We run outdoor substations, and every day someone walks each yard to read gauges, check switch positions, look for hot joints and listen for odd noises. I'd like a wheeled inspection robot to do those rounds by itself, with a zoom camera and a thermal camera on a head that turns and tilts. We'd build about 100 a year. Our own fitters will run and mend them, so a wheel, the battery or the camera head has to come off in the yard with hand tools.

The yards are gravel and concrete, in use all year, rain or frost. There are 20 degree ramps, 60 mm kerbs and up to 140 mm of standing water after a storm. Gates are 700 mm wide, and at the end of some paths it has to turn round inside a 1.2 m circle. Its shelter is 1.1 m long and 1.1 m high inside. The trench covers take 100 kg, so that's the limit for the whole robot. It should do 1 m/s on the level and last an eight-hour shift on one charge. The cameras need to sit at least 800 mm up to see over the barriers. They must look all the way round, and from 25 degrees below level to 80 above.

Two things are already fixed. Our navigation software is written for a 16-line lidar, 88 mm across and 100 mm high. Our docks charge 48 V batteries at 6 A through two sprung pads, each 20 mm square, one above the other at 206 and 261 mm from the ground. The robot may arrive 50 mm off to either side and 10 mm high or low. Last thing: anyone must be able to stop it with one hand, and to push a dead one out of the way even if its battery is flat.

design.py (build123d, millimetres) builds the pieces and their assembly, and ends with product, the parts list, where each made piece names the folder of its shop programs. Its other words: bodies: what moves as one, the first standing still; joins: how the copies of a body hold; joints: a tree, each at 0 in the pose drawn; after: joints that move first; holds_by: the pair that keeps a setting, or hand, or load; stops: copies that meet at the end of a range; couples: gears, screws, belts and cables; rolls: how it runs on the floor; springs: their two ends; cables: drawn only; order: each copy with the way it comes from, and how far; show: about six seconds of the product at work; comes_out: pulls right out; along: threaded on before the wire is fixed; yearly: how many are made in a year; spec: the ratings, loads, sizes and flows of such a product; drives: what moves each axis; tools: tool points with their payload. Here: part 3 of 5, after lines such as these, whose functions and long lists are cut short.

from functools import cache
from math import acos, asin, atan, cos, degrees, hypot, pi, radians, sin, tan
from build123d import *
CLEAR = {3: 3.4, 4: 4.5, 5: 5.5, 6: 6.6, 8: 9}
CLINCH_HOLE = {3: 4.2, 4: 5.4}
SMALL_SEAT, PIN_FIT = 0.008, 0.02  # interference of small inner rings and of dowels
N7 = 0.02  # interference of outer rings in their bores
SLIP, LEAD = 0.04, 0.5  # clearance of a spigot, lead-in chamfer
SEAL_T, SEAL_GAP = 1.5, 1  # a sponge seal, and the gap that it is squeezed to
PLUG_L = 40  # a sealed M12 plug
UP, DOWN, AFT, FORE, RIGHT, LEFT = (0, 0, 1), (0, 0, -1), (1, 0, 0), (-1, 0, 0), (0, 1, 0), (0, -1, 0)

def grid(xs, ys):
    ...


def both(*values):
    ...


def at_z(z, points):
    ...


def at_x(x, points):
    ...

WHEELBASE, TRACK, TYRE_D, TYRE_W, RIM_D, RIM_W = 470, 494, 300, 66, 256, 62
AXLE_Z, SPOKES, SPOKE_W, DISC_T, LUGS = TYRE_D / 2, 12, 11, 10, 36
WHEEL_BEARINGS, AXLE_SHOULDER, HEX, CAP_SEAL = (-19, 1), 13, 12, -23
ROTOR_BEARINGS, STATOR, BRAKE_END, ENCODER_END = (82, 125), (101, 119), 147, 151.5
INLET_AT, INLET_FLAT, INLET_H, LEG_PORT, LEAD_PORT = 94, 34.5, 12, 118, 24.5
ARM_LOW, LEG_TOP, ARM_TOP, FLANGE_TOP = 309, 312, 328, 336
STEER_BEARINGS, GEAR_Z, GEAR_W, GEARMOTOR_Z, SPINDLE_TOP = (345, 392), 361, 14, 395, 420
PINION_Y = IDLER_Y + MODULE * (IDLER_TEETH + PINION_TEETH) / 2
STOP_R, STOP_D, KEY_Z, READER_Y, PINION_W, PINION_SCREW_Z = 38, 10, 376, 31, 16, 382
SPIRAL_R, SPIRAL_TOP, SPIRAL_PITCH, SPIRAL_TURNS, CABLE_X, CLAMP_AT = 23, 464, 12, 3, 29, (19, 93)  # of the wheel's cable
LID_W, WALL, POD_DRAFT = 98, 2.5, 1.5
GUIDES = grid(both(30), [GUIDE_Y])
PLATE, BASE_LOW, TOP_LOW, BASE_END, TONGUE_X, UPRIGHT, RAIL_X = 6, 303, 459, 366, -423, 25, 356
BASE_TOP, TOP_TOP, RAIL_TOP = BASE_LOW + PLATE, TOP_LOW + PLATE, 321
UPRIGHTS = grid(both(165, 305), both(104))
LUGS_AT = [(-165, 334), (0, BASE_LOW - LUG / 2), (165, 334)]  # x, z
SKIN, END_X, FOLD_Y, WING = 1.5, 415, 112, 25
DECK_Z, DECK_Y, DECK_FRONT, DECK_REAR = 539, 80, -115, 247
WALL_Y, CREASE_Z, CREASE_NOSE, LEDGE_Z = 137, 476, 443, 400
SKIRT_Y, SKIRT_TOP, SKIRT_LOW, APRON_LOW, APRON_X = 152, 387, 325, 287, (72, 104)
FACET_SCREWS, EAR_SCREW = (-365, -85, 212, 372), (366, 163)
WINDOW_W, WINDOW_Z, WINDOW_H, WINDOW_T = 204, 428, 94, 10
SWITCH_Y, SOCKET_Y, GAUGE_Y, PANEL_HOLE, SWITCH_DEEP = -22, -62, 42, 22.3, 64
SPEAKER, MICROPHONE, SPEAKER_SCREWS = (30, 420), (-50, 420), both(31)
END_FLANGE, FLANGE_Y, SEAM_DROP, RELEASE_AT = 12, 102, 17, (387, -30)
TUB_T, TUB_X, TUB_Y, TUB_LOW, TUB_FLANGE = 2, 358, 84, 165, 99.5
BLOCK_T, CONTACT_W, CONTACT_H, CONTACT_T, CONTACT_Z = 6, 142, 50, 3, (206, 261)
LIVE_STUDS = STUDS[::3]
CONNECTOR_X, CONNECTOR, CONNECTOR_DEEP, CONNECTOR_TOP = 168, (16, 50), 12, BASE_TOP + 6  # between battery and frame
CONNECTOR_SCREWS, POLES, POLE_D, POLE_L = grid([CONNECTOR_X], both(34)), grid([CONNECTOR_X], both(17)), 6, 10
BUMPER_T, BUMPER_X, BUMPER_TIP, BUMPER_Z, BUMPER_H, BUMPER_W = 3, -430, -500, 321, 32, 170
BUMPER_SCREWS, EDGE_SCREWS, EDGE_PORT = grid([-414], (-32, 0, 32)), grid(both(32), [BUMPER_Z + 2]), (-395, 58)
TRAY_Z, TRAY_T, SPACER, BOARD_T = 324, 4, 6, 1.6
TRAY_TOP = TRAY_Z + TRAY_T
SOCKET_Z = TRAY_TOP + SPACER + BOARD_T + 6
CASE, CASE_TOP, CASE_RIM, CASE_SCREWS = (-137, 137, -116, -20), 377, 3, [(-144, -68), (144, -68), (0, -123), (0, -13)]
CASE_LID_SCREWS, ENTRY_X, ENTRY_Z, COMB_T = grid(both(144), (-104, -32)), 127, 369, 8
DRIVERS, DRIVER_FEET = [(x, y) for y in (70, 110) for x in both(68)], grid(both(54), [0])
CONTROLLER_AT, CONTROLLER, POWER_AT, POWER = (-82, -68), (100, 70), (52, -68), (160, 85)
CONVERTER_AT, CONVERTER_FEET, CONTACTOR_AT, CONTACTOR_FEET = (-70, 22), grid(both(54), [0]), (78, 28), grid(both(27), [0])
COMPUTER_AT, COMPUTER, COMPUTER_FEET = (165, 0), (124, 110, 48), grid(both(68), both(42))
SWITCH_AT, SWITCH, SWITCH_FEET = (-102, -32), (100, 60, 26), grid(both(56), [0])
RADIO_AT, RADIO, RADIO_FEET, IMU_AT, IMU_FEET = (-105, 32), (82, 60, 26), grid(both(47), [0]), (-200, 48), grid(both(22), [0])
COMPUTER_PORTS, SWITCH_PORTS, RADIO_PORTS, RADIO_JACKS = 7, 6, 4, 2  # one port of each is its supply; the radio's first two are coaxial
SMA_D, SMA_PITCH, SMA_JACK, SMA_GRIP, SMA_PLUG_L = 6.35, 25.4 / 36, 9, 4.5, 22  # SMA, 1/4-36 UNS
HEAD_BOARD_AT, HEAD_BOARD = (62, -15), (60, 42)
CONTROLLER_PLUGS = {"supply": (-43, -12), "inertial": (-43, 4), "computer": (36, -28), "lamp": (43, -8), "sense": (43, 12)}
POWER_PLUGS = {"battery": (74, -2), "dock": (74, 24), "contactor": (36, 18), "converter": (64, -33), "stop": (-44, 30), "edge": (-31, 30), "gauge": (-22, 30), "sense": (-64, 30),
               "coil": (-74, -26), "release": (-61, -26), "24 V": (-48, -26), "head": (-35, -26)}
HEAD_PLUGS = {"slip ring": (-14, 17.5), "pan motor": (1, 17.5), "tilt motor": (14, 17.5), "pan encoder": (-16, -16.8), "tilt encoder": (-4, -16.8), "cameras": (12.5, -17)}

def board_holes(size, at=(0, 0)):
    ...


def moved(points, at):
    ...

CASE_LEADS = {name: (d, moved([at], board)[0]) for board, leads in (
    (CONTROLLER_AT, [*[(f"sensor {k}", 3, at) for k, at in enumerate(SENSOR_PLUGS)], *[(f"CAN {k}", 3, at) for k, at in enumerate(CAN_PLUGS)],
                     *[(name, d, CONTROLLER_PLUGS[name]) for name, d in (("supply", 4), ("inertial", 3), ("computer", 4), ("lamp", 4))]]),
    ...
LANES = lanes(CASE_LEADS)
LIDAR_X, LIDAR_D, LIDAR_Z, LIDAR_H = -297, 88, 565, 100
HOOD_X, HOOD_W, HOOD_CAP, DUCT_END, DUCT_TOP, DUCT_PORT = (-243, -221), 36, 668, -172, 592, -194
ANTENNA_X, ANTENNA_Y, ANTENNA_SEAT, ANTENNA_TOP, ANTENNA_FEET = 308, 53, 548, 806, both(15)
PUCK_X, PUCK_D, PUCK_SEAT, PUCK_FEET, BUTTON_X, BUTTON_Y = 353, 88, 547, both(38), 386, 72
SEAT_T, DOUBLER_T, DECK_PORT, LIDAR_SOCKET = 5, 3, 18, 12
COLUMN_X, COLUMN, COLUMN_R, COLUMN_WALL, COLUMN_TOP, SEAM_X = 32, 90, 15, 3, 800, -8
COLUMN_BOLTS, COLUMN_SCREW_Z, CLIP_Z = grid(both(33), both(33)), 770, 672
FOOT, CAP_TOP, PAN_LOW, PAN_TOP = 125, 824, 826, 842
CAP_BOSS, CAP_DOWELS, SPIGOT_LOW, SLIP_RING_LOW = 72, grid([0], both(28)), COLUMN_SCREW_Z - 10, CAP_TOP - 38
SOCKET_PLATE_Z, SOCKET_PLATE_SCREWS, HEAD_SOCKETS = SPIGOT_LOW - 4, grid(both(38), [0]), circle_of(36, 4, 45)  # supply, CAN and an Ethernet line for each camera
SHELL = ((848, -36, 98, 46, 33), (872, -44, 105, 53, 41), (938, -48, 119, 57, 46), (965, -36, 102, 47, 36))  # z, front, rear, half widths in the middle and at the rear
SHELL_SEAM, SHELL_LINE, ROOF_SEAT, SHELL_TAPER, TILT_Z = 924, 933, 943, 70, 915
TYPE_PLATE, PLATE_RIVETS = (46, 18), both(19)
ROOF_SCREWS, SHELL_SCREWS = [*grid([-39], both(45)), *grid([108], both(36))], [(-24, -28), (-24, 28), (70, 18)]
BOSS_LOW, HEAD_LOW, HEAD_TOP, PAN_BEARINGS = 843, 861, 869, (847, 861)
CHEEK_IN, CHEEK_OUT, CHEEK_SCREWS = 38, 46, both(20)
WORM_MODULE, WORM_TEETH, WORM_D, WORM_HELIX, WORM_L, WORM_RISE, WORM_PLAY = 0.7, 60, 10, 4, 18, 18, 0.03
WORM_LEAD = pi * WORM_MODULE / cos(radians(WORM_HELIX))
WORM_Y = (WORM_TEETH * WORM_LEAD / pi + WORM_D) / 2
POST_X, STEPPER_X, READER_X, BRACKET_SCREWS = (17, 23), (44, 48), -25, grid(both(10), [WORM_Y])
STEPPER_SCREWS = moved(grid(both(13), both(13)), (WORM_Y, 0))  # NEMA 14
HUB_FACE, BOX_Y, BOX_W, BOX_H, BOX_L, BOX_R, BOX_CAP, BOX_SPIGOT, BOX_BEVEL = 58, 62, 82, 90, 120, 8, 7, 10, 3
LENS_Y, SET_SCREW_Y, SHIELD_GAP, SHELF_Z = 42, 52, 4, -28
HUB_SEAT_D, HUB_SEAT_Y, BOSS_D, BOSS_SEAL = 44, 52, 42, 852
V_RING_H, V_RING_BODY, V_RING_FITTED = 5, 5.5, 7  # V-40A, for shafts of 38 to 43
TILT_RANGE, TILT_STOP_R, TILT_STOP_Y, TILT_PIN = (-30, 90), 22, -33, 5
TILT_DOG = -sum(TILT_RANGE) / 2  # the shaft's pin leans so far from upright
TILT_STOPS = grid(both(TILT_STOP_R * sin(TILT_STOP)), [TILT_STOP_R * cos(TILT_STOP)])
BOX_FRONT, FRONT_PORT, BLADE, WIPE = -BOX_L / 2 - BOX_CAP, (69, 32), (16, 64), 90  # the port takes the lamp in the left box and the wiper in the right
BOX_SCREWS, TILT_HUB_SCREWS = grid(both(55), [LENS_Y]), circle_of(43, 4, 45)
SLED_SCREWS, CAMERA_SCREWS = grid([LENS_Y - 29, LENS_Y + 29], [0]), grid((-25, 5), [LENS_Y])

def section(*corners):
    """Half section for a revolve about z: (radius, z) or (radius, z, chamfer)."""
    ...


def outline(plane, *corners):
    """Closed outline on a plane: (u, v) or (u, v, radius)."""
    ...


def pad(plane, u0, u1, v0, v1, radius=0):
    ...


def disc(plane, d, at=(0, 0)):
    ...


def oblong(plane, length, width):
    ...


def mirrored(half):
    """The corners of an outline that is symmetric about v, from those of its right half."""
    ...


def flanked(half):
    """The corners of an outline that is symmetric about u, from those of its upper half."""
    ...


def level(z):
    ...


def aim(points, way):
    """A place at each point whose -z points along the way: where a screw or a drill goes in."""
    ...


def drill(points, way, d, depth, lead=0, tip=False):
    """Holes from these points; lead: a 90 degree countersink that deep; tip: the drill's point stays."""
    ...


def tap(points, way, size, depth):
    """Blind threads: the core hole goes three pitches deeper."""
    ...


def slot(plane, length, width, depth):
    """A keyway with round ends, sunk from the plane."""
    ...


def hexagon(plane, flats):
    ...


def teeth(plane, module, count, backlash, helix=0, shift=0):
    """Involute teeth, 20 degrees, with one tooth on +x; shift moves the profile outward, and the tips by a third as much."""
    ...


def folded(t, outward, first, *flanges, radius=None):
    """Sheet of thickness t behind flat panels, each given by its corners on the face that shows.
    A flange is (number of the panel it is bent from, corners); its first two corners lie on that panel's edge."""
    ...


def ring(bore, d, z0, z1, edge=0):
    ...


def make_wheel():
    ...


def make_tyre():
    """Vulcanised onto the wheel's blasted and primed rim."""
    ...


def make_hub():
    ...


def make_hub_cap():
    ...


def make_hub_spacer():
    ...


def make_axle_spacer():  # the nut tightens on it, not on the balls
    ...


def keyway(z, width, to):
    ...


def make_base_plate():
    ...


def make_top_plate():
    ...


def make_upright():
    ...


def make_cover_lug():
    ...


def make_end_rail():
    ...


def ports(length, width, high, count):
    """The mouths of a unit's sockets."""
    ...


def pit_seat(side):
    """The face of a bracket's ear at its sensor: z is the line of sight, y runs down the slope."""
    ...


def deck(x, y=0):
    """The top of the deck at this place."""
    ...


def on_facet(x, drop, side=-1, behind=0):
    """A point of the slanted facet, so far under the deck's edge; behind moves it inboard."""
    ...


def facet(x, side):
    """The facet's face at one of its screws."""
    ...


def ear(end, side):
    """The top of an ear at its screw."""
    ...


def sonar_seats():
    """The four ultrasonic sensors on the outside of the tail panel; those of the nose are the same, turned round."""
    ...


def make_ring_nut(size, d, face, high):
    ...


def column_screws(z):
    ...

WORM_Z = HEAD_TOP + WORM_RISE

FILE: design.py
@cache
def make_head_base():
    t, w = HEAD_TOP - HEAD_LOW, CHEEK_OUT
    with BuildPart() as part:
        half = [(93, 36, 4), (55, w, 10), (-30, w, 1)]
        extrude(outline(level(HEAD_LOW), *flanked(half)), t)
        revolve(section((0, BOSS_LOW), (BOSS_D / 2, BOSS_LOW, LEAD), (BOSS_D / 2, HEAD_LOW), (0, HEAD_LOW)), Axis.Z)
        drill([(0, 0, BOSS_LOW)], UP, 32 - N7 / 2, HEAD_TOP - 1 - BOSS_LOW, lead=LEAD)  # two 6804 bearings
        drill([(0, 0, HEAD_TOP)], DOWN, 28, 2)
        drill(at_z(HEAD_TOP, cheek_screws() + BRACKET_SCREWS), DOWN, CLEAR[4], t)
        drill(at_z(HEAD_TOP, [(READER_X, 0), *SHELL_SCREWS, *board_holes(HEAD_BOARD, HEAD_BOARD_AT)]), DOWN, 3, t)
    return part.part


def cheek_screws():
    return grid(CHEEK_SCREWS, both((CHEEK_IN + CHEEK_OUT) / 2))


@cache
def make_pan_spacer():
    with BuildPart() as part:
        revolve(section((14, 0), (15.95, 0, 0.3), (15.95, 7, 0.3), (14, 7)), Axis.Z)
    return part.part


@cache
def make_spindle_spacer():
    with BuildPart() as part:
        revolve(section((10.05, 0), (11.75, 0, 0.3), (11.75, 7, 0.3), (10.05, 7)), Axis.Z)
    return part.part


@cache
def make_cheek():
    """z runs outward from its inner face, y up from the tilt axis."""
    t, foot = CHEEK_OUT - CHEEK_IN, HEAD_TOP - TILT_Z
    with BuildPart() as part:
        extrude(outline(Plane.XY, *mirrored([(29, foot), (29, 14, 8), (21, WORM_Y + 9, 5)])), t)
        drill([(0, 0, t)], DOWN, 32 - N7 / 2, 7, lead=LEAD)  # 6804 bearing
        drill([(0, 0, t)], DOWN, 28, t)
        drill(at_z(t, BRACKET_SCREWS), DOWN, CLEAR[4], t)  # their play sets the worm's backlash
        drill([(x, 0, t) for x in both(READER_X)], DOWN, 3, t)
        drill(at_z(t, TILT_STOPS), DOWN, TILT_PIN - PIN_FIT, t)
        tap([(x, foot, t / 2) for x in CHEEK_SCREWS], RIGHT, 4, 10)
    return part.part


@cache
def make_worm_bracket():
    """The origin is the middle of the worm wheel; the worm lies along x."""
    y, w, low = WORM_Y, 8.5, -WORM_RISE
    with BuildPart() as part:
        foot = [(-POST_X[1], w), (STEPPER_X[0], w, 1.6), (STEPPER_X[0], 18), (STEPPER_X[1], 18)]
        extrude(outline(Plane((0, y, low)), *flanked(foot)), 6)
        for x0, x1 in (POST_X, (-POST_X[1], -POST_X[0])):
            extrude(pad(level(low), x0, x1, y - w, y + w), WORM_RISE + 10)
        extrude(pad(level(low), *STEPPER_X, y - 18, y + 18), 2 * WORM_RISE)
        drill([(STEPPER_X[1], y, 0)], FORE, 22, 4)
        drill([(POST_X[1], y, 0)], FORE, 13 - N7 / 2, 2 * POST_X[1])  # two F686 bearings
        drill(at_x(STEPPER_X[1], STEPPER_SCREWS), FORE, CLEAR[3], 4)
        drill(at_z(low, BRACKET_SCREWS), UP, 4, 6)
    return part.part


WORM_ROOT, WORM_TIP = WORM_D / 2 - 1.25 * WORM_MODULE, WORM_D / 2 + WORM_MODULE
WORM_GAP = WORM_LEAD / 2 - 2.5 * WORM_MODULE * tan(radians(20))  # width of the groove's floor


def worm_blank():
    r, shoulder = 3, POST_X[0] + 2  # 6 h6: nut and coupling clamp the inner rings
    return section((0, -29), (3, -29, LEAD), (3, -25), (2.3, -25), (2.3, -23.5), (r, -23.5), (r, -shoulder), (4, -shoulder), (4, -WORM_L / 2), (WORM_TIP, -WORM_L / 2),
                   (WORM_TIP, WORM_L / 2), (4, WORM_L / 2), (4, shoulder), (r, shoulder), (r, 32, LEAD), (0, 32))


@cache
def make_worm():
    flare = (WORM_TIP + 0.2 - WORM_ROOT) * tan(radians(20))
    groove = section((WORM_ROOT, -WORM_GAP / 2), (WORM_TIP + 0.2, -WORM_GAP / 2 - flare), (WORM_TIP + 0.2, WORM_GAP / 2 + flare), (WORM_ROOT, WORM_GAP / 2))
    turn = Solid.sweep(groove, Wire([Edge.make_helix(WORM_LEAD, WORM_LEAD, WORM_D / 2)]), is_frenet=True)
    with BuildPart() as part:  # one start, right hand; M6 at the front end
        revolve(worm_blank(), Axis.Z)
        for k in range(-5, 5):
            add(Pos(0, 0, k * WORM_LEAD) * turn, mode=Mode.SUBTRACT)
    return part.part


@cache
def make_worm_wheel():
    """Its teeth are throated to wrap the worm, and bear along a line; the mesh is greased for life."""
    half, throat = 3.5, 0.9
    twist = degrees(half * tan(radians(WORM_HELIX)) / (WORM_Y - WORM_D / 2))
    rims = [Rot(0, 0, s * twist) * teeth(level(s * half), WORM_MODULE, WORM_TEETH, WORM_PLAY, WORM_HELIX, abs(s) * throat) for s in (-1, 0, 1)]
    with BuildPart() as part:
        add(Solid.make_loft([rim.outer_wire() for rim in rims]))
        extrude(disc(level(4), 26 - SLIP), -4 - WORM_RISE)
        drill([(0, 0, 4)], DOWN, 20.03, WORM_RISE + 5, lead=0.3)
        extrude(keyway(4, 4, 11.6), -WORM_RISE - 5, mode=Mode.SUBTRACT)
    return part.part


@cache
def make_flanged_ring():
    with BuildPart() as part:
        revolve(section((4.3, -4), (6.5, -4, 0.2), (6.5, 0), (7.5, 0), (7.5, 1), (4.3, 1)), Axis.Z)
    return part.part


@cache
def make_coupling():
    with BuildPart() as part:
        revolve(section((3, 0), (4.1, 0), (4.1, 0.5), (7.5, 0.5), (7.5, 18), (2.5, 18), (2.5, 8.5), (3, 8.5)), Axis.Z)
    return part.part


@cache
def make_stepper():
    with BuildPart() as part:
        extrude(pad(Plane.XY, -17.6, 17.6, -17.6, 17.6), 34)
        chamfer(edges().filter_by(Axis.Z), 3)
        extrude(disc(Plane.XY, 21.96), -2)
        drill([(0, 0, -2)], UP, 5.1, 20)
        drill(at_z(0, moved(STEPPER_SCREWS, (-WORM_Y, 0))), UP, 3, 5)
    return part.part


TILT_WHEEL_Y = CHEEK_IN - WORM_RISE

DOG_WAY = Vector(sin(radians(TILT_DOG)), -cos(radians(TILT_DOG)), 0)  # in the tilt shaft


@cache
def make_tilt_shaft():
    """z runs across the head, x to its rear."""
    seat, end = 10, HUB_FACE - 0.2  # 20 h6
    with BuildPart() as part:
        revolve(section((6, -end, 1), (seat, -end, LEAD), (seat, -CHEEK_IN - 1), (11.75, -CHEEK_IN - 1, 0.3), (11.75, TILT_WHEEL_Y - 4, 0.3), (seat, TILT_WHEEL_Y - 4), (seat, end, LEAD), (6, end, 1)), Axis.Z)
        slot(Plane((0, -10.5, TILT_WHEEL_Y + 7), x_dir=UP, z_dir=LEFT), 14, 4, 3)
        for z in both(SET_SCREW_Y):
            extrude(pad(Plane.XZ.offset(9), -6, 6, z - 4, z + 4), 2, mode=Mode.SUBTRACT)
        slot(Plane((0, -12, -12), x_dir=UP, z_dir=LEFT), 26, 9, 12)  # the cameras' leads go in here, from above
        drill([DOG_WAY * 11.75 + (0, 0, TILT_STOP_Y)], -DOG_WAY, TILT_PIN - PIN_FIT, 7)
    return part.part


@cache
def make_tilt_hub():
    with BuildPart() as part:
        revolve(section((10.02, CHEEK_OUT, 0.3), (11.75, CHEEK_OUT), (11.75, CHEEK_OUT + 0.5), (15, CHEEK_OUT + 0.5), (15, HUB_FACE), (28, HUB_FACE), (28, BOX_Y, LEAD), (12 - SLIP / 2, BOX_Y),
                        (12 - SLIP / 2, BOX_Y + 2, LEAD), (6, BOX_Y + 2, 1), (6, HUB_FACE), (10.02, HUB_FACE)), Axis.Z)
        drill(at_z(HUB_FACE, TILT_HUB_SCREWS), UP, CLEAR[4], BOX_Y - HUB_FACE, lead=2.3)
        drill([(15, 0, SET_SCREW_Y)], FORE, 4, 6)
    return part.part


def shell_plan(wall, z, front, rear, middle, tail):
    t = wall * 1.1
    return outline(level(z), *flanked([(rear - t, tail - t, 6 - wall), (SHELL_TAPER, middle - t, 40), (front + t, middle - t, 7 - wall)]))


@cache
def shell_body(wall=0):
    """The centre housing's outside, or with a wall the room inside it."""
    with BuildPart() as part:
        loft([shell_plan(wall, z + wall * rise, *sizes) for (z, *sizes), rise in zip(SHELL, (1, 0.3, -0.4, -1))], ruled=True)
    return part.part


def shell_at(z):
    """The sizes of the centre housing's upright part at this height."""
    share = (z - SHELL[1][0]) / (SHELL[2][0] - SHELL[1][0])
    return [a + (b - a) * share for a, b in zip(*SHELL[1:3])]


def shell_lip():
    """Stands up inside the roof, and keeps the gasket in place."""
    seam = shell_at(SHELL_SEAM)
    with BuildPart() as part:
        extrude(shell_plan(WALL - 0.7, *seam) - shell_plan(WALL + 1.6, *seam), -3, dir=UP)
        extrude(shell_plan(WALL + 0.4, *seam) - shell_plan(WALL + 1.6, *seam), 3, dir=UP)
        drill(at_z(SHELL_SEAM, ROOF_SCREWS), UP, 16.8, 3)
        extrude(pad(Plane.XZ, -HUB_SEAT_D / 2 - 4, HUB_SEAT_D / 2 + 4, TILT_Z, SHELL_SEAM + 4), 70, both=True, mode=Mode.SUBTRACT)
    return part.part


@cache
def shell_skin():
    seats = [Plane((0, side * HUB_SEAT_Y, TILT_Z), x_dir=UP, z_dir=(0, side, 0)) for side in (-1, 1)]
    r = HUB_SEAT_D / 2
    with BuildPart() as room:
        add(shell_body(WALL))
        drill(at_z(SHELL_SEAM - 16, ROOF_SCREWS), UP, 16, 62)  # leaves a boss in each corner
        for seat in seats:
            extrude(pad(seat.offset(-3), -r - 3, r + 3, -r - 3, r + 3, 12), 10, mode=Mode.SUBTRACT)
    with BuildPart() as part:
        add(shell_body())
        add(room.part.solids().sort_by(SortBy.VOLUME)[-1], mode=Mode.SUBTRACT)
        for seat in seats:  # a flat face for each V-ring's lip
            extrude(disc(seat, HUB_SEAT_D) + pad(seat, 0, SHELL_SEAM - TILT_Z + SEAL_GAP, -r, r), 8, mode=Mode.SUBTRACT)
        drill([(0, -70, TILT_Z)], RIGHT, 31, 140)
    return part.part


@cache
def make_head_shell():
    floor = SHELL[0][0]
    with BuildPart() as part:
        add(shell_skin())
        split(bisect_by=level(SHELL_SEAM), keep=Keep.BOTTOM)
        extrude(pad(Plane.XZ, -15.5, 15.5, TILT_Z, SHELL_SEAM + 1), 70, both=True, mode=Mode.SUBTRACT)
        add(shell_lip())
        for at in SHELL_SCREWS:
            extrude(disc(level(floor + 1), 11, at), HEAD_LOW - floor - 1)
        extrude(disc(level(floor + 1), BOSS_D + 16), 6)  # a collar for the O-ring round the pan boss
        drill([(0, 0, floor)], UP, BOSS_D + 2 * V_RING_H + 1, PAN_TOP + V_RING_FITTED - floor)  # backs the V-ring
        drill([(0, 0, floor)], UP, BOSS_D + 0.6, 7)
        drill([(0, 0, floor + 7)], DOWN, BOSS_D + 3.2, floor + 8 - BOSS_SEAL, lead=LEAD)
        drill(at_z(floor, SHELL_SCREWS), UP, CLEAR[3], HEAD_LOW - floor)
        drill(at_z(floor, SHELL_SCREWS), UP, 6.5, 4)
        drill(at_z(SHELL_SEAM, ROOF_SCREWS), DOWN, 4, 8)
    return part.part


def roof_slope():
    (z0, _, x0, *_), (z1, _, x1, *_) = SHELL[2:]
    return Plane(((x0 + x1) / 2, 0, (z0 + z1) / 2), x_dir=RIGHT, z_dir=(z1 - z0, 0, x0 - x1))


@cache
def make_head_roof():
    (w, h), line = TYPE_PLATE, shell_at(SHELL_LINE)
    with BuildPart() as part:
        add(shell_skin())
        split(bisect_by=level(SHELL_SEAM + SEAL_GAP), keep=Keep.TOP)
        extrude(pad(roof_slope(), -w / 2 - 0.3, w / 2 + 0.3, -h / 2 - 0.3, h / 2 + 0.3, 3), -0.8, mode=Mode.SUBTRACT)  # recess for the type plate
        extrude(shell_plan(-1, *line) - shell_plan(0.6, *line), 1, dir=UP, mode=Mode.SUBTRACT)  # drip groove above the seam
        for x, y in ROOF_SCREWS:  # under each screw a collar sets the gasket's squeeze; its seat is open to the slope, and drains
            extrude(disc(level(SHELL_SEAM), 7, (x, y)), SEAL_GAP)
            extrude(oblong(Plane((x + x / abs(x) * 10, y, ROOF_SEAT)), 28, 8), 30, mode=Mode.SUBTRACT)
        drill(at_z(SHELL_SEAM, ROOF_SCREWS), UP, CLEAR[3], ROOF_SEAT - SHELL_SEAM)
    return part.part


@cache
def make_head_gasket(end):
    """The seam's front (-1) or rear (1) half, from one tilt hub round to the other."""
    rim = split(shell_skin(), level(SHELL_SEAM), Keep.TOP).faces().filter_by(Plane.XY).group_by(Axis.Z)[0].sort_by(Axis.X)
    with BuildPart() as part:
        extrude(rim[-1 if end > 0 else 0], SEAL_T, dir=UP)
        drill(at_z(SHELL_SEAM, ROOF_SCREWS), UP, 7.2, SEAL_T)
    return part.part


@cache
def make_type_plate():
    w, h = TYPE_PLATE
    with BuildPart() as part:
        extrude(pad(level(-0.8), -w / 2, w / 2, -h / 2, h / 2, 2.7), 0.6)
        for x in PLATE_RIVETS:
            with Locations((x, 0, -0.2)):
                Cone(2, 1.2, 0.9, align=(Align.CENTER, Align.CENTER, Align.MIN))
    return part.part


@cache
def make_pan_v_ring():
    """Turns with the head's boss; its lip wipes the pan base's flat top outside the spindle's register, and sheds rain outward."""
    r, back, lip = BOSS_D / 2, PAN_TOP + V_RING_FITTED, PAN_TOP - 0.3
    with BuildPart() as part:
        revolve(section((r - 0.5, back), (r + V_RING_H, back), (r + V_RING_H, back - 3.8), (r + 2.2, back - 4.2), (r + 6.6, lip + 0.7), (r + 6.1, lip), (r - 0.5, back - V_RING_BODY)), Axis.Z)
    return part.part


@cache
def make_hub_v_ring():
    lip = HUB_SEAT_Y - 0.3
    with BuildPart() as part:
        revolve(section((14.8, HUB_FACE), (19, HUB_FACE), (19, lip + 3), (16.8, lip + 2.8), (20.8, lip + 0.6), (20.3, lip), (14.8, lip + 2.2)), Axis.Z)
    return part.part


def box_outline(x, inboard=0, others=0):
    """A camera box across its length: y from its inboard face, z from the tilt axis."""
    return pad(Plane.YZ.offset(x), inboard, BOX_W - others, others - BOX_H / 2, BOX_H / 2 - others, BOX_R - others)


def box_profile(x):
    return box_outline(x) - box_outline(x, 5, 3)


@cache
def make_camera_housing():
    with BuildPart() as part:
        extrude(box_profile(-BOX_L / 2), BOX_L)
        drill([(0, 0, 0)], RIGHT, 24, 5)
        drill([(x, 0, z) for x, z in TILT_HUB_SCREWS], RIGHT, 4, 5)
        for s in (-1, 1):
            drill(at_z(s * BOX_H / 2, BOX_SCREWS), (0, 0, -s), CLEAR[3], 3)
    return part.part


def box_cap(end):
    x = end * BOX_L / 2
    with BuildPart() as part:
        extrude(box_outline(x), end * BOX_CAP)
        chamfer(faces().sort_by(Axis.X)[-1 if end > 0 else 0].edges(), BOX_BEVEL)
        extrude(box_outline(x, 5.15, 3.15), -end * BOX_SPIGOT)
        for s in (-1, 1):
            tap([(sx, y, s * (BOX_H / 2 - 3.15)) for sx, y in BOX_SCREWS if sx * end > 0], (0, 0, -s), 3, 6)
    return part.part


@cache
def make_camera_back():
    with BuildPart() as part:
        add(box_cap(1))
        extrude(pad(Plane.YZ.offset(BOX_L / 2 - BOX_SPIGOT), 9, BOX_W - 7, -31, 31, 7), BOX_SPIGOT + BOX_CAP - 4, mode=Mode.SUBTRACT)
    return part.part


@cache
def make_camera_front():
    with BuildPart() as part:
        add(box_cap(-1))
        drill([(BOX_FRONT, LENS_Y, 0)], AFT, 56, 3)  # the window lies flush, for the wiper
        drill([(BOX_FRONT, LENS_Y, 0)], AFT, 48, BOX_CAP + BOX_SPIGOT)
        drill([(BOX_FRONT, *FRONT_PORT)], AFT, 12, BOX_CAP + BOX_SPIGOT)  # M12 x 1
        tap(at_x(BOX_SPIGOT - BOX_L / 2, SLED_SCREWS), FORE, 3, 7)
    return part.part


@cache
def make_camera_sled():
    x, z, (y0, y1) = BOX_SPIGOT - BOX_L / 2, SHELF_Z - TUB_T, (LENS_Y - 35, LENS_Y + 35)
    shelf = [(x, y0 + 10, z), (x, y1 - 10, z), (20, y1 - 10, z), (20, y0 + 10, z)]
    with BuildPart() as part:
        add(folded(TUB_T, FORE, [(x, y0, z), (x, y1, z), (x, y1, 14), (x, y1 - 24, 30), (x, y0, 30)], (0, shelf)))
        drill([(x, LENS_Y, 0)], AFT, 42, TUB_T)
        drill([(x, LENS_Y, 21.5)], AFT, 5, TUB_T)  # the lead of the window's heater
        drill(at_x(x, SLED_SCREWS), AFT, CLEAR[3], TUB_T)
        drill(at_z(z, CAMERA_SCREWS), UP, CLEAR[3], TUB_T)
    return part.part


@cache
def make_camera(width, length):
    with BuildPart() as part:
        extrude(pad(Plane.YZ.offset(-34), LENS_Y - width / 2, LENS_Y + width / 2, SHELF_Z, width / 2, 4), length)
        extrude(disc(Plane.YZ.offset(-34), 40, (LENS_Y, 0)), -24)
        drill(at_z(SHELF_Z, CAMERA_SCREWS), UP, 3, 6)
    return part.part


@cache
def make_fill_lamp():
    with BuildPart() as part:
        revolve(section((0, -16), (6, -16, LEAD), (6, 0), (7, 0), (7, 2, LEAD), (0, 2)), Axis.Z)
    return part.part


@cache
def make_wiper_drive():
    """z runs forward from the camera's front face; it is screwed in from behind."""
    back = -BOX_CAP - BOX_SPIGOT
    with BuildPart() as part:
        revolve(section((0, back - 32), (6, back - 32, LEAD), (6, back - 3), (7, back - 3), (7, back), (6, back), (6, 0, LEAD), (2.05, 0), (2.05, -12), (0, -12)), Axis.Z)
    return part.part


@cache
def make_wiper_arm():
    with BuildPart() as part:
        extrude(pad(level(4.5), 0, BLADE[1], -2, 2), 1.5)
        extrude(disc(level(2), 9), 5)
        drill([(0, 0, 2)], UP, 4 - SLIP, 5)
    return part.part


@cache
def make_wiper_blade():
    with BuildPart() as part:
        extrude(outline(Plane.YZ.offset(BLADE[0]), *mirrored([(0.3, -0.2), (0.6, 2), (1.5, 2.5), (1.5, 4.5)])), BLADE[1] - BLADE[0])
    return part.part


@cache
def make_right_sunshield():
    x0, x1, y, z = -82, 63, BOX_W + SHIELD_GAP + SKIN, BOX_H / 2 + SHIELD_GAP + SKIN
    with BuildPart() as part:
        add(folded(SKIN, UP, [(x0, 1, z), (x1, 1, z), (x1, y, z), (x0, y, z)], (0, [(x0, y, z), (x1, y, z), (x1, y, 17), (x0, y, 17)]), radius=12))
        fillet(edges().filter_by(Axis.Y).group_by(Axis.Z)[0] + edges().filter_by(Axis.Z).group_by(Axis.Y)[0], 6)
        drill(at_z(z, BOX_SCREWS), DOWN, CLEAR[3], SKIN)
    return part.part


@cache
def make_left_sunshield():
    with BuildPart() as part:
        add(make_right_sunshield())
        mirror(about=Plane.XZ, mode=Mode.REPLACE)
    return part.part


# ---------------------------------------------------------------- standard parts
@cache
def make_screw(name):
    """ISO 4762, 7380, 10642 and 4026 screws and tapping screws, by their name."""
    kind, size = name.split()[:2]
    d, length = (float(v) for v in size.lstrip("M").split("x"))
    r, tip = d / 2, [(0, -length), (d / 2, -length, 0.12 * d)]
    wide = {3: 2.75, 4: 3.5, 5: 4.25, 6: 5, 8: 6.5}.get(d, 2.75)
    crown = 5.25 if d == 6 else 0.95 * d
    corners, socket = {
        "ISO4762": ([*tip, (r, 0), (wide, 0), (wide, d, 0.08 * d), (0, d)], d),
        "ISO7380": ([*tip, (r, 0), (crown, 0), (crown, 0.09 * d), (0.76 * crown, 0.37 * d), (0.41 * crown, 0.55 * d), (0, 0.55 * d)], 0.55 * d),
        "ISO10642": ([*tip, (r, -0.62 * d), (1.12 * d, 0), (0, 0)], 0),
        "ISO4026": ([*tip, (r, 0), (0, 0)], 0),
        "TAPPING": ([(0, -length), (0.3, -length), (r, 0.8 * d - length), (r, 0), (wide, 0), (wide, 1.4), (1.8, 2.4), (0, 2.4)], 2.4)}[kind]
    with BuildPart() as part:
        revolve(section(*corners), Axis.Z)
        extrude(hexagon(level(socket), d * {"ISO4762": 0.8, "ISO4026": 0.5}.get(kind, 0.62)), -0.4 * d, mode=Mode.SUBTRACT)
    return part.part


@cache
def make_clinch_nut(size):
    body, high = {3: (6.3, 1.5), 4: (7.9, 2)}[size]
    with BuildPart() as part:
        revolve(section((size / 2, -0.9), (CLINCH_HOLE[size] / 2, -0.9), (CLINCH_HOLE[size] / 2, 0), (body / 2, 0), (body / 2, high), (size / 2, high)), Axis.Z)
    return part.part


@cache
def make_key(width, high, length):
    with BuildPart() as part:
        extrude(oblong(Plane.XY, length, width), high)
    return part.part


@cache
def make_motor_socket():
    with BuildPart() as part:
        revolve(section((0, -4), (6, -4, LEAD), (6, 0), (7.25, 0), (7.25, INLET_H, LEAD), (6, INLET_H), (6, INLET_H - 8), (0, INLET_H - 8)), Axis.Z)
        extrude(hexagon(Plane.XY, 15), 3.5)
    return part.part


@cache
def make_grommet(bore, hole, t):
    lip = hole / 2 + 2
    with BuildPart() as part:
        revolve(section((bore / 2, -1.5), (lip, -1.5, LEAD), (lip, 0), (hole / 2, 0), (hole / 2, t), (lip, t), (lip, t + 1.5, LEAD), (bore / 2, t + 1.5)), Axis.Z)
    return part.part


@cache
def make_o_ring(bore, cord):
    with BuildPart() as part:
        Torus((bore + cord) / 2, cord / 2)
    return part.part


# ---------------------------------------------------------------- places
CORNER_NAMES = ("front left", "rear left", "front right", "rear right")
CORNERS = [Pos(x, y, 0) * Rot(0, 0, 180 * (y > 0)) for y in both(TRACK / 2) for x in both(WHEELBASE / 2)]
AXLE = Plane((0, 0, AXLE_Z), x_dir=UP, z_dir=RIGHT).location
HEAD = Pos(COLUMN_X, 0, 0)
TILT = HEAD * Pos(0, 0, TILT_Z)
WORM_DRIVES = [HEAD * Pos(0, 0, WORM_Z), TILT * Plane((0, TILT_WHEEL_Y, 0), x_dir=AFT, z_dir=LEFT).location]
CHEEKS = [TILT * Plane((0, s * CHEEK_IN, 0), x_dir=(-s, 0, 0), z_dir=(0, s, 0)).location for s in (-1, 1)]
TILT_HUBS = [TILT * Plane((0, 0, 0), x_dir=UP, z_dir=(0, s, 0)).location for s in (-1, 1)]
BOXES = [TILT * Rot(180, 0, 0) * Pos(0, BOX_Y, 0), TILT * Pos(0, BOX_Y, 0)]
CAMERAS = [TILT * Pos(0, -BOX_Y - 2 * LENS_Y, 0), TILT * Pos(0, BOX_Y, 0)]
ENDS = [Rot(0, 0, 180), Location()]  # nose, tail
WINDOW = Plane((END_X, 0, WINDOW_Z), x_dir=RIGHT, z_dir=AFT).location
SONARS = [end * seat.location for end in ENDS for seat in sonar_seats()]
PIT_SEATS = [pit_seat(side).location for side in (-1, 1)]
FACETS = [facet(x, side) for side in (-1, 1) for x in FACET_SCREWS]
EARS = [ear(end, side) for end, side in ((-1, -1), (-1, 1), (1, -1), (1, 1))]
LUG_SEATS = [Plane((x, side * SKIRT_Y, z), x_dir=AFT, z_dir=(0, side, 0)).location for side in (-1, 1) for x, z in LUGS_AT]
LAMP, STOP_BUTTON = (deck(BUTTON_X, y).location for y in both(BUTTON_Y))
PANEL_PARTS = [LAMP, STOP_BUTTON, WINDOW * Pos(SWITCH_Y, 0), WINDOW * Pos(SOCKET_Y, 0), ENDS[0] * aim(at_x(END_X, [MICROPHONE]), FORE)[0], aim([(*RELEASE_AT, RAIL_TOP)], UP)[0]]
SPEAKER_SEAT = ENDS[0] * Plane((END_X - SKIN, *SPEAKER), x_dir=RIGHT, z_dir=AFT).location
HEAD_BOARD_HOLES = board_holes(HEAD_BOARD, HEAD_BOARD_AT)
TERMINALS = [Plane((TUB_X - 4.7, y, z), x_dir=(0, -y, 0), z_dir=FORE).location for y, z in LIVE_STUDS]
INWARD = (1, -1, -1, 1)  # along each corner's x, toward the middle of the robot
CLAMPS = [corner * Pos(s * CLAMP_AT[0], CLAMP_AT[1], GEARMOTOR_Z) * Rot(0, 0, 90 - 90 * s) for corner, s in zip(CORNERS, INWARD)]
MOTOR_INLET = aim([(INLET_FLAT, 0, INLET_AT)], FORE)[0]
UNITS = {"computer": Pos(*COMPUTER_AT, TOP_TOP), "switch": Pos(*SWITCH_AT, TOP_TOP), "radio": Pos(*RADIO_AT, TOP_TOP) * Rot(0, 0, 180)}
PORTS = {"computer": ports(*COMPUTER, COMPUTER_PORTS), "switch": ports(*SWITCH, SWITCH_PORTS), "radio": ports(*RADIO, RADIO_PORTS)}
PLUGS = {name: [place * seat for seat in aim(PORTS[name], RIGHT)] for name, place in UNITS.items()}
COAX_PLUGS = [seat * Pos(0, 0, SMA_JACK) for seat in PLUGS["radio"][:RADIO_JACKS]]
LIDAR_PLUG = aim([(LIDAR_X + LIDAR_D / 2, 0, LIDAR_Z + LIDAR_SOCKET)], FORE)[0]
HEAD_INLETS = [HEAD * seat for seat in aim(at_z(SOCKET_PLATE_Z, HEAD_SOCKETS), UP)]
COMB_Y = CASE[3] + CASE_RIM - COMB_T / 2
SLITS = [Plane((on_facet(DECK_FRONT, 0, s) + on_facet(DECK_FRONT, DECK_Z - CREASE_Z, s)) / 2, x_dir=AFT, z_dir=facet(0, s).z_dir).location for s in (-1, 1)]
CLIPS = [HEAD * Plane(point, x_dir=AFT, z_dir=-Vector(way)).location for point, way in column_screws(CLIP_Z)]
FILL_LAMP, WIPER = (box * Plane((BOX_FRONT, *FRONT_PORT), x_dir=LEFT, z_dir=FORE).location for box in BOXES)


def along_x(x, way=1):
    """On a worm's axis, in its bracket."""
    return Plane((x, WORM_Y, 0), x_dir=LEFT, z_dir=(way, 0, 0)).location


def lift(*heights):
    return [Pos(0, 0, z) for z in heights]


def spots(z, points):
    return [Pos(x, y, z) for x, y in points]


def behind(depth):
    """On the far side of a sheet, facing away from it."""
    return Pos(0, 0, -depth) * Rot(180, 0, 0)


def put(shape, outer, inner=(Location(),)):
    return [a * b * shape for a in outer for b in inner]


def in_corner(k, x, y, z):
    return list((CORNERS[k] * Pos(x, y, z)).position)


# ---------------------------------------------------------------- cables
def cable(d, *corners, finish="black rubber"):
    """A cable through (body, point) corners, each rounded to three diameters."""
    points = [Vector(p) for _, p in corners]
    legs = [b - a for a, b in zip(points, points[1:])]
    backs = [0, *[3.1 * d * tan(radians(a.get_angle(b)) / 2) for a, b in zip(legs, legs[1:])], 0]
    room = [min(1, 0.99 * leg.length / (a + b + 0.01)) for leg, a, b in zip(legs, backs, backs[1:])]
    through = []
    for k, (body, _) in enumerate(corners):
        beside = [(j, way) for j, way in ((k - 1, -1), (k, 1)) if 0 <= j < len(legs)]
        back = backs[k] * min(room[j] for j, _ in beside)
        through += [[body, list(points[k] + legs[j].normalized() * way * back), list(legs[j].normalized())] for j, way in beside[:1 + (back > 0.2)]]
    return {"d": d, "finish": finish, "through": through}


def fixed(d, *points, finish="black rubber"):
    return cable(d, *[("frame", p) for p in points], finish=finish)


def spiral(turn):
    """The wheel's cable so many degrees along its coil: before 0 it swings out from the axis, then it winds down about it."""
    rise = cos(radians(min(turn, 0) / 3))
    r, z = SPIRAL_R * rise ** 2, SPINDLE_TOP + (SPIRAL_TOP - SPINDLE_TOP) * rise - SPIRAL_PITCH * max(turn, 0) / 360
    return r * cos(radians(turn)), r * sin(radians(turn)), z


def corner_cables(k):
    name, s, (driver_x, driver_y), lane = CORNER_NAMES[k], INWARD[k], DRIVERS[k], 116.5
    on = lambda body, *points: [(body if body == "frame" else f"{name} {body}", in_corner(k, s * x, y, z)) for x, y, z in points]
    motor = lambda x, *points: on("leg", *[(x, y, AXLE_Z + r) for y, r in points])
    inlet, plug_end, arm = INLET_FLAT - 4, INLET_FLAT + INLET_H + PLUG_L, ARM_LOW + 4

    def to_driver(z, along):
        """A slack bow for the suspension's travel, then over the board case if it comes from the left."""
        x = driver_x + along * driver_x / abs(driver_x)
        return [*on("frame", (80, lane, z)), *[("frame", p) for p in [(x, -lane, z)] * (k < 2) + [(x, driver_y, z), (x, driver_y, DRIVER_TOP)]]]
    return [
        cable(1.6, *motor(0, (INLET_AT - 3, inlet), (INLET_AT - 3, 22), (STATOR[0] - 5, 22))),  # to the stator
        *[cable(1.6, *motor(x, (INLET_AT - 1, inlet), (INLET_AT + 3, 27.8), (122, 27.8), (125, LEAD_PORT), (end - 3, LEAD_PORT), (end, 22)), finish=colour)
          for x, end, colour in ((1, 143, RED), (-1, 150, BLUE))],  # to the brake and the encoder
        # The wheel's cable is a coiled torsion type, gripped by the spindle's bush and by the clamp on the lid.
        # The 570 mm between them take the steering like a clock spring: 175 degrees a metre at full lock.
        cable(6, *motor(0, (INLET_AT, plug_end), (INLET_AT, plug_end + 10)), *on("leg", (0, 56, 274), (0, 56, arm), (0, 0, arm), (0, 0, SPINDLE_TOP - 10)),
              *on("housing", *map(spiral, range(-270, 360 * SPIRAL_TURNS + 1, 45)), (CABLE_X, 24, 425), (CABLE_X, 68, GEARMOTOR_Z + 4.1), (CABLE_X, lane, GEARMOTOR_Z + 4.1), (52, lane, 402)), *to_driver(430, 32)),
        cable(5, *on("housing", (21, PINION_Y, 466), (37, PINION_Y, 466), (35, PINION_Y + 8, 410), (35, lane, 410), (56, lane, 413)), *to_driver(444, 22)),
        cable(3, *on("housing", (-7, READER_Y, 412), (-28, READER_Y, 412), (-28, 70, 399), (-28, lane, 399), (5, lane, 393), (52, lane, 393)), *to_driver(416, 42))]


def head_cables():
    on = lambda body, *points: [(body, (x + COLUMN_X, y, z)) for x, y, z in points]
    down_to = lambda name, z, shift=0: [(x + shift, y, at) for x, y in moved([HEAD_PLUGS[name]], HEAD_BOARD_AT) for at in (z, HEAD_TOP + SPACER + 7)]
    to_camera = lambda s, lane, y, top, x, w, rise: on("tilt", (lane, y, top), (lane, y, TILT_Z), (lane, s * 71, TILT_Z), (x, s * 72.5, TILT_Z + rise), (x, s * (BOX_Y + LENS_Y - w), TILT_Z + rise))
    in_box = lambda s, *points: cable(1.6, *on("tilt", *[(x, s * (BOX_Y + y), TILT_Z + z) for x, y, z in points]), finish=RED)
    y, z = FRONT_PORT
    return [
        cable(3, *on("pan", (0, 0, PAN_TOP), (0, 0, 899.5), (12, -18, 899.5), (34, -12, 899.5), *down_to("slip ring", 897))),
        cable(3, *on("pan", (68, 8.4, 902), (66, 4, 899), *down_to("pan motor", 892)), finish="orange rubber"),
        cable(3, *on("pan", (73, 2.4, 941), (73, -10, 941), (73, -10, 915), *down_to("tilt motor", 900)), finish="orange rubber"),
        cable(2, *on("pan", (READER_X, -7, 873), (READER_X, -28, 873), (26, -28, 890), *down_to("pan encoder", 890)), finish=GREY_LEAD),
        cable(2, *on("pan", (READER_X, 35, 922), (READER_X, 35, 932), (-30, 0, 932), (-24, -24, 935), (34, -24, 935), *down_to("tilt encoder", 925)), finish=GREY_LEAD),
        *[lead for s, at, x, w in ((-1, -17, 16, 21), (1, -7, 30, 25)) for lead in (  # each camera's supply and video bow over the tilt shaft and go in at its window
            cable(3, *on("pan", *down_to("cameras", 905, 4 * s)[::-1], (50, at, 925), (30, at, 948)), *to_camera(s, -1.6, at, 948, x, w, 12)),
            cable(2, *on("pan", (3, 1.2 * s, PAN_TOP), (3, 1.2 * s, 900), (19, at / 2, 900), (19, at, 939)), *to_camera(s, 2, at, 939, x, w, -12), finish=BLUE))],
        # Their cores loop on from the cameras' terminals to the lamp, the wiper and the heated window.
        in_box(-1, (-20, LENS_Y + 21, -15), (-20, y + 2, -15), (-20, y + 2, -z - 3), (BOX_FRONT + 16, y + 2, -z - 3)),
        in_box(1, (0, LENS_Y + 12, 25), (0, LENS_Y + 12, z), (0, y, z), (BOX_SPIGOT - BOX_L / 2 + 32, y, z)),
        in_box(1, (-34, LENS_Y, 22.5), (BOX_FRONT + 3, LENS_Y, 22.5))]


def from_case(name, z):
    """Up from a socket in the board case, out between the foam combs, and up to this height."""
    d, (x, y) = CASE_LEADS[name]
    out = COMB_Y + COMB_T / 2 + 3.1 * d
    return [(x, y, SOCKET_Z), (x, y, ENTRY_Z), (LANES[name], max(COMB_Y - COMB_T / 2 - 4.5, y + 4.3 * d - abs(LANES[name] - x)), ENTRY_Z), (LANES[name], out, ENTRY_Z), (LANES[name], out, z)]


def case_lead(name, z, *points, finish):
    return fixed(CASE_LEADS[name][0], *from_case(name, z), *points, finish=finish)


def from_plug(unit, k, reach=16):
    return [tuple((PLUGS[unit][k] * Pos(0, 0, PLUG_L + z)).position) for z in (0, reach)]


def down_from_plug(unit, k, x, z, reach=16):
    """Along the side panel, and down through the top plate's window."""
    end, (_, y, high) = from_plug(unit, k, reach)
    return [end, (end[0], y, high), (x, y, high), (x, 66 * y / abs(y), z)]


def on_converter(x, y, z):
    """From this height down to its terminals."""
    return [(CONVERTER_AT[0] + x, CONVERTER_AT[1] + y, height) for height in (z, CONVERTER_TOP)]


def at_switch(y, z):
    """Forward of a terminal on the main switch's back, and into it."""
    return [(END_X - SWITCH_DEEP - x, SWITCH_Y + y, WINDOW_Z + z) for x in (45, 0)]


def to_terminal(k):
    return [tuple((TERMINALS[k] * Pos(x, 0, 3.2)).position) for x in (37, 19)]


def up_the_column(k, z):
    """From this height to a plug under the head. Two loose turns give the 160 mm by which the head is lifted to reach its plugs; the lead slides in its ring."""
    (x, y), turns = HEAD_SOCKETS[k], [(radians(45 + 90 * k + turn), TOP_TOP + 20 + turn / 5) for turn in range(0, 721, 45)]
    coil = [(22 * cos(angle), 22 * sin(angle), high) for angle, high in turns]
    ring_at, end = (x * 0.45, y * 1.4), SOCKET_PLATE_Z - INLET_H - PLUG_L
    return [(COLUMN_X + u, v, w) for u, v, w in [(x, y, z), (x, y, TOP_TOP), *coil, (*ring_at, CLIP_Z - 16), (*ring_at, CLIP_Z + 6), (x, y, end - 6), (x, y, end)]]


def sensor_cables():
    out = []
    for seat in PIT_SEATS:  # these leave their sensors sideways
        x, y, z = (seat * Pos(0, -9, -13)).position
        out.append([(-150, y / 16, LOOM_Z), (-330, y / 2, 345), (x, y, 338), (x, y, z)])
    for seat in SONARS:
        x, y, z = (seat * Pos(0, 0, -SKIN - 18)).position
        lane, end = y / 12 + 6, x / abs(x)
        out.append([(end * 150, lane, LOOM_Z), (end * 335, lane, z + 8), (x - end * 22, y * (0.93 if abs(y) > 100 else 1), z), (x, y, z)])
    return [case_lead(f"sensor {k}", LOOM_Z, *points, finish=GREY_LEAD) for k, points in enumerate(out)]


# Supply rails
#   48 V: battery (25 Ah, 40 A fuse in the pack) -> blind-mate connector -> main switch, first pole -> power board -> contactor -> four 15 A fused outputs, one to each servo driver;
#         a 7.5 A fused output to the converter.
#         The dock's contacts feed it with 6 A through the main switch's second pole, a 10 A fuse and two diodes: they are dead until the dock feeds them, and OFF is off on the dock too.
#   48 V 2 A, the stop loop: battery gauge, run plug, run relay, and through that relay ENABLE, which alone feeds the drivers' safe-torque-off inputs, the four brakes, the contactor's coil and the motor relay.
#   24 V 5 A (converter) -> power board -> head socket -> slip ring -> head board, as two rails with a 1.5 A fuse each. One is always on (0.5 A): 12 V for cameras, fill lamp and window heater,
#         3.3 V for the encoders. The other passes the motor relay (1 A): both steppers and the wiper.
#   12 V 8 A (converter): computer (which feeds speaker, microphone and puck), Ethernet switch, radio, lidar; controller board, and through it lamp, ultrasonic and pit sensors, and 5 V for the inertial unit.
# Each corner's driver feeds its wheel motor and motor encoder and passes the brake's pair on (6 mm hybrid cable), feeds its steering motor (5 mm) and ring encoder (3 mm), and talks CAN to the controller board.
# The head board drives both steppers, fill lamp and heater and reads both ring encoders; an H-bridge swings the wiper to and fro by its angle sensor, and parks it at 0, clear of the lens.
# The Ethernet switch's five ports: lidar, radio, thermal imager, zoom camera, computer. Each camera has its own lead, head socket and four of the slip ring's ways; supply takes four more, CAN two.
# Stopping: the button (two contacts) or the safety edge drops the run relay. All eleven drives lose power, the brakes close at once, and what the motors feed back goes through a diode into the battery.
#   The relay holds itself, so it stays off until the operator's reset sends a start pulse; a PTC then charges the drivers before the contactor closes.
#   If the bus has not risen in 1 s the controller drops the relay; should it fail to, the PTC chokes the current by itself.
#   To back off an obstacle the controller may bridge the edge, never the button, for 3 s at a time.
#   To push the robot, the run plug under the tail is changed for one that opens the brakes; with a flat battery that one takes 48 V from outside.
#   Without the run plug both contacts of the button are dead, so the robot cannot be started until its brakes work again.
# Frost: below 5 degrees the pack passes the dock's current to its heater first, and the controller keeps to 0.2 m/s down ramps and slows at 0.5 m/s2 at most,
#   so that the motors feed back no more than the robot draws.
# In the board case the plugs of the stop loop and the drives have coding pins, each for its own socket.
RED, BLUE, YELLOW, GREY_LEAD = "red rubber", "blue rubber", "yellow rubber", "grey rubber"
CONVERTER_TOP, CONTACTOR_TOP, DRIVER_TOP, LOOM_Z = TRAY_TOP + 32, TRAY_TOP + 52, TRAY_TOP + 72, CASE_TOP + 20
SENSE = moved([CONTROLLER_PLUGS["sense"]], CONTROLLER_AT) + moved([POWER_PLUGS["sense"]], POWER_AT)
CABLES = [
    *[c for k in range(4) for c in corner_cables(k)], *head_cables(), *sensor_cables(),
    fixed(8, (*POLES[0], CONNECTOR_TOP), (*POLES[0], WINDOW_Z), *at_switch(-10, 0), finish=RED),  # battery to the main switch's first pole
    fixed(8, (*POLES[1], CONNECTOR_TOP), (*POLES[1], 370), (190, 5, 421)),  # its minus joins the lead to the power board

    case_lead("battery", 421, (200, 4, 421), *at_switch(10, 0), finish=RED),
    case_lead("CAN 5", 404, (CONNECTOR_X, 6, 404), (CONNECTOR_X, 6, CONNECTOR_TOP), finish=GREY_LEAD),  # battery data
    case_lead("dock 0", LOOM_Z, (150, -11, LOOM_Z), (250, -11, 375), (280, -8, CONTACT_Z[0]), *to_terminal(0), finish="black rubber"),
    fixed(4, *to_terminal(1)[::-1], (285, 8, CONTACT_Z[1]), (285, SWITCH_Y, 345), (285, SWITCH_Y, WINDOW_Z - 13), at_switch(0, -13)[1], finish=RED),  # dock to the second pole
    case_lead("dock 1", 414, (200, -6, 414), *at_switch(0, 13), finish=RED),
    *[case_lead(f"contactor {k}", 408, *[(CONTACTOR_AT[0] + x, CONTACTOR_AT[1] + 13, z) for z in (408, CONTACTOR_TOP)], finish=RED) for k, x in enumerate(both(10))],
    case_lead("coil", 391, (44, 12, 391), (44, 12, 366), (CONTACTOR_AT[0] - 21, 12, 366), finish=YELLOW),
    fixed(3, (*SENSE[0], SOCKET_Z), *at_z(SOCKET_Z + 14, SENSE), (*SENSE[1], SOCKET_Z), finish=GREY_LEAD),
    *[case_lead(f"{name} {k}", z + 6 * (k > 1), *[(x + along * x / abs(x), y, height) for height in (z + 6 * (k > 1), DRIVER_TOP)], finish=colour)
      for name, z, along, colour in (("driver", 436, 8, RED), ("CAN", 412, -25, BLUE), ("enable", 429, -38, YELLOW)) for k, (x, y) in enumerate(DRIVERS)],
    case_lead("converter", 408, *on_converter(42, 18, 408), finish=RED),
    case_lead("24 V", 390, *on_converter(42, 0, 390), finish=RED),
    case_lead("supply", 395, *on_converter(-42, 9, 395), finish=RED),
    case_lead("inertial", LOOM_Z, (IMU_AT[0], 10, LOOM_Z), (IMU_AT[0], 10, 474), (IMU_AT[0], IMU_AT[1] - 16, 474), finish=GREY_LEAD),
    *[case_lead(name, 424, *up_the_column(k, 424), finish=colour) for name, k, colour in (("head", 0, RED), ("CAN 4", 1, GREY_LEAD))],
    *[fixed(3, *[(COLUMN_X + x * part, y * part, z) for part, z in ((1, SPIGOT_LOW), (1, SPIGOT_LOW + 6), (0.3, SLIP_RING_LOW - 6), (0.3, SLIP_RING_LOW))], finish=colour)
      for (x, y), colour in zip(HEAD_SOCKETS, (RED, GREY_LEAD, BLUE, BLUE))],  # from the head's sockets to the slip ring
    *[case_lead(name, 406, (150, y / 8, 406), (300, y / 2, 440), (368, y, 452), tuple((seat * Pos(0, 0, -deep)).position), finish=YELLOW)
      for name, seat, deep, y in (("lamp", LAMP, 26, -BUTTON_Y), ("stop", STOP_BUTTON, 38, BUTTON_Y))],
    case_lead("edge", 392, (-150, 18, 392), (*EDGE_PORT, 336), (*EDGE_PORT, 311), (EDGE_PORT[0], 20, 312), (-408, 0, BUMPER_Z - 5), (BUMPER_X, 0, BUMPER_Z - 5), finish=YELLOW),
    case_lead("gauge", 401, (150, 0, 401), (380, GAUGE_Y, WINDOW_Z), (END_X, GAUGE_Y, WINDOW_Z), finish=GREY_LEAD),
    case_lead("release", 394, (170, -8, 394), (*RELEASE_AT, 378), (*RELEASE_AT, RAIL_TOP + 24), finish=YELLOW),
    # the computer's seven plugs
    fixed(5, *down_from_plug("computer", 0, 76, 444), *on_converter(30, -9, 444), finish=RED),
    case_lead("computer", 438, *down_from_plug("computer", 1, 64, 438, 20)[::-1], finish=BLUE),
    *[fixed(3, *down_from_plug("computer", k, 30 - 6 * k, 448, 6 * k), (-150, y / 4, 448), (-290, -y / 4, z), (deep - END_X, -y, z), finish=GREY_LEAD) for k, (y, z), deep in ((2, SPEAKER, 27.5), (3, MICROPHONE, 24))],
    fixed(4, *from_plug("computer", 4, 21), (100, -122, 476), *from_plug("switch", 5, 21)[::-1], finish=BLUE),
    fixed(4, *from_plug("computer", 5), (268, -111, 489), (275, SOCKET_Y, 489), (280, SOCKET_Y, WINDOW_Z), (END_X - 24, SOCKET_Y, WINDOW_Z), finish=BLUE),
    fixed(4, *from_plug("computer", 6), (252, -111, 494), (PUCK_X - 2, 0, 490), (PUCK_X, 0, PUCK_SEAT - 10), finish=GREY_LEAD),
    # the switch's and the radio's
    # The lidar's lead is a moulded Y, Ethernet and supply in one plug; its bight under the top plate gives 120 mm to lift the lidar by.
    fixed(6, *from_plug("switch", 0, 17), (DUCT_PORT, -119, 479), (DUCT_PORT, -55, 484), (DUCT_PORT, -55, 424), (DUCT_PORT, 0, 424), (DUCT_PORT, 0, LIDAR_Z + LIDAR_SOCKET),
          tuple((LIDAR_PLUG * Pos(0, 0, PLUG_L)).position), finish=BLUE),
    fixed(4, (DUCT_PORT, -27, 424), (DUCT_PORT + 14, 6, 423), *on_converter(-28, 18, 423), finish=RED),
    fixed(4, *from_plug("switch", 1), (-166, -115, 486), (-166, 116, 482), *from_plug("radio", 3)[::-1], finish=BLUE),
    fixed(3, *down_from_plug("switch", 2, -36, 446, 10), *on_converter(18, -9, 446), finish=RED),
    *[fixed(4, *down_from_plug("switch", port, x, z, reach), *up_the_column(k, z), finish=BLUE) for port, k, x, z, reach in ((3, 2, -24, 440, 13), (4, 3, -12, 446, 17))],  # one for each camera
    fixed(4, *down_from_plug("radio", 2, -30, 445, 13), *on_converter(10, 18, 445), finish=RED),
    *[fixed(5, *[tuple((plug * Pos(0, 0, SMA_PLUG_L + z)).position) for z in (0, 18 + 6 * k)], (-30, 111 + 6 * k, 484), (250, 66 + 6 * k, 500), (ANTENNA_X - 2, y, 505), (ANTENNA_X, y, ANTENNA_SEAT - 10))
      for k, (plug, y) in enumerate(zip(COAX_PLUGS, both(ANTENNA_Y)))]]  # 50 ohm coaxial, to the antennas' bulkheads


# ---------------------------------------------------------------- assembly
# Every screw and nut in metal is set with medium threadlocker, the thumb screws excepted.
SCREWS = {
    "Wheel bolt": "ISO4762 M6x20", "Cap screw": "ISO7380 M4x12", "Reducer screw": "ISO4762 M5x14", "Drive bolt": "ISO4762 M5x35", "Shield screw": "ISO4762 M3x12",
    "Brake screw": "ISO7380 M3x25", "Leg cover screw": "ISO7380 M3x8", "Leg screw": "ISO4762 M8x25", "Spindle screw": "ISO4762 M6x20", "Post screw": "ISO4762 M5x65",
    "Lid screw": "ISO4762 M5x16", "Gearmotor screw": "ISO4762 M4x12", "Steering reader screw": "ISO4762 M3x20", "Pod screw": "ISO7380 M4x10", "Damper screw": "ISO4762 M5x12",
    "Rod screw": "ISO4762 M5x12", "Guide bolt": "ISO4762 M8x20", "Column bolt": "ISO4762 M8x25", "Pillar screw": "ISO4762 M5x16", "Tray screw": "ISO7380 M5x10",
    "Mount screw": "ISO7380 M5x12", "Tray unit screw": "ISO4762 M4x8", "Board screw": "ISO4762 M3x12", "Unit screw": "ISO4762 M4x8", "Tub screw": "ISO7380 M5x8",
    "Battery screw": "ISO7380 M6x12", "Block screw": "ISO7380 M3x10", "Handle screw": "ISO7380 M5x12", "Bar screw": "ISO4762 M6x20", "Bumper screw": "ISO7380 M5x10",
    "Edge screw": "ISO7380 M4x10", "Rail screw": "ISO7380 M5x12", "Window screw": "ISO7380 M4x8", "Speaker screw": "ISO7380 M3x8", "Facet screw": "ISO7380 M4x8",
    "Ear screw": "ISO7380 M4x6", "Skirt screw": "ISO7380 M4x8", "Deck screw": "TAPPING 2.9x9.5", "Lidar screw": "ISO4762 M4x16", "Hood screw": "TAPPING 2.9x16",
    "Plate screw": "ISO10642 M5x16", "Clip screw": "ISO7380 M4x8", "Column screw": "ISO7380 M5x10", "Head bolt": "ISO4762 M6x20", "Slip ring screw": "ISO7380 M4x8",
    "Pan screw": "ISO4762 M4x12", "Cheek screw": "ISO7380 M4x16", "Bracket screw": "ISO7380 M4x14", "Case screw": "ISO7380 M4x10", "Stepper screw": "ISO4762 M3x8",
    "Head reader screw": "ISO4762 M3x12", "Head board screw": "ISO4762 M3x12", "Shell screw": "ISO4762 M3x16", "Roof screw": "ISO7380 M3x25", "Set screw": "ISO4026 M4x6", "Pinion screw": "ISO4026 M4x5",
    "Tilt hub screw": "ISO10642 M4x10", "Sunshield screw": "ISO7380 M3x14", "Box screw": "ISO7380 M3x8", "Sled screw": "ISO4762 M3x8", "Camera screw": "ISO7380 M3x6",
    "Antenna screw": "TAPPING 2.9x13", "Arm cover screw": "ISO7380 M3x6", "Clamp screw": "ISO7380 M4x6", "Buffer screw": "ISO7380 M5x10",
    "Holder screw": "ISO7380 M6x12", "Hatch screw": "ISO7380 M4x8", "Catch screw": "ISO7380 M4x12", "Connector screw": "ISO7380 M4x8", "Socket plate screw": "ISO4762 M3x10"}


def screw(name):
    return make_screw(SCREWS[name])


if __name__ == "__main__":
    axles, guides = [c * AXLE for c in CORNERS], [c * at for c in CORNERS for at in spots(0, GUIDES)]
    inner_6005, outer_6005, inner_6804, outer_6804 = ring(25, 32, 0, 12), ring(32.6, 47, 0, 12, 0.3), ring(20, 23.8, 0, 7), ring(24.3, 32, 0, 7, 0.3)
    ring_nut, spacer = make_ring_nut(25, 38, 32, 7), ring(3.2, 6, 0, SPACER)
    worm_bearings = [along_x(-POST_X[1], -1), along_x(POST_X[1])]
    reader, tilt_shaft = Pos(READER_X, 0, -WORM_RISE) * Rot(0, 0, 90), TILT * Plane((0, 0, 0), x_dir=AFT, z_dir=RIGHT).location
    assembly = Compound(children=[
        # frame
        Location() * make_base_plate(),  # Base plate-1
        Location() * make_top_plate(),  # Top plate-1
        *put(make_upright(), spots(BASE_TOP, UPRIGHTS)),  # Upright
        *put(make_cover_lug(), LUG_SEATS, lift(-SKIN)),  # Cover lug
        *put(make_end_rail(), spots(BASE_TOP, grid(both(RAIL_X), [0]))),  # End rail
        # wheels and hubs
        *put(make_wheel(), axles),  # Wheel
        *put(make_tyre(), axles),  # Tyre
        *put(make_hub(), axles),  # Hub
        *put(make_hub_cap(), axles),  # Hub cap
        *put(make_hub_spacer(), axles, lift(WHEEL_BEARINGS[0] + 12)),  # Hub spacer
        *put(make_axle_spacer(), axles, lift(WHEEL_BEARINGS[0] + 12)),  # Axle spacer
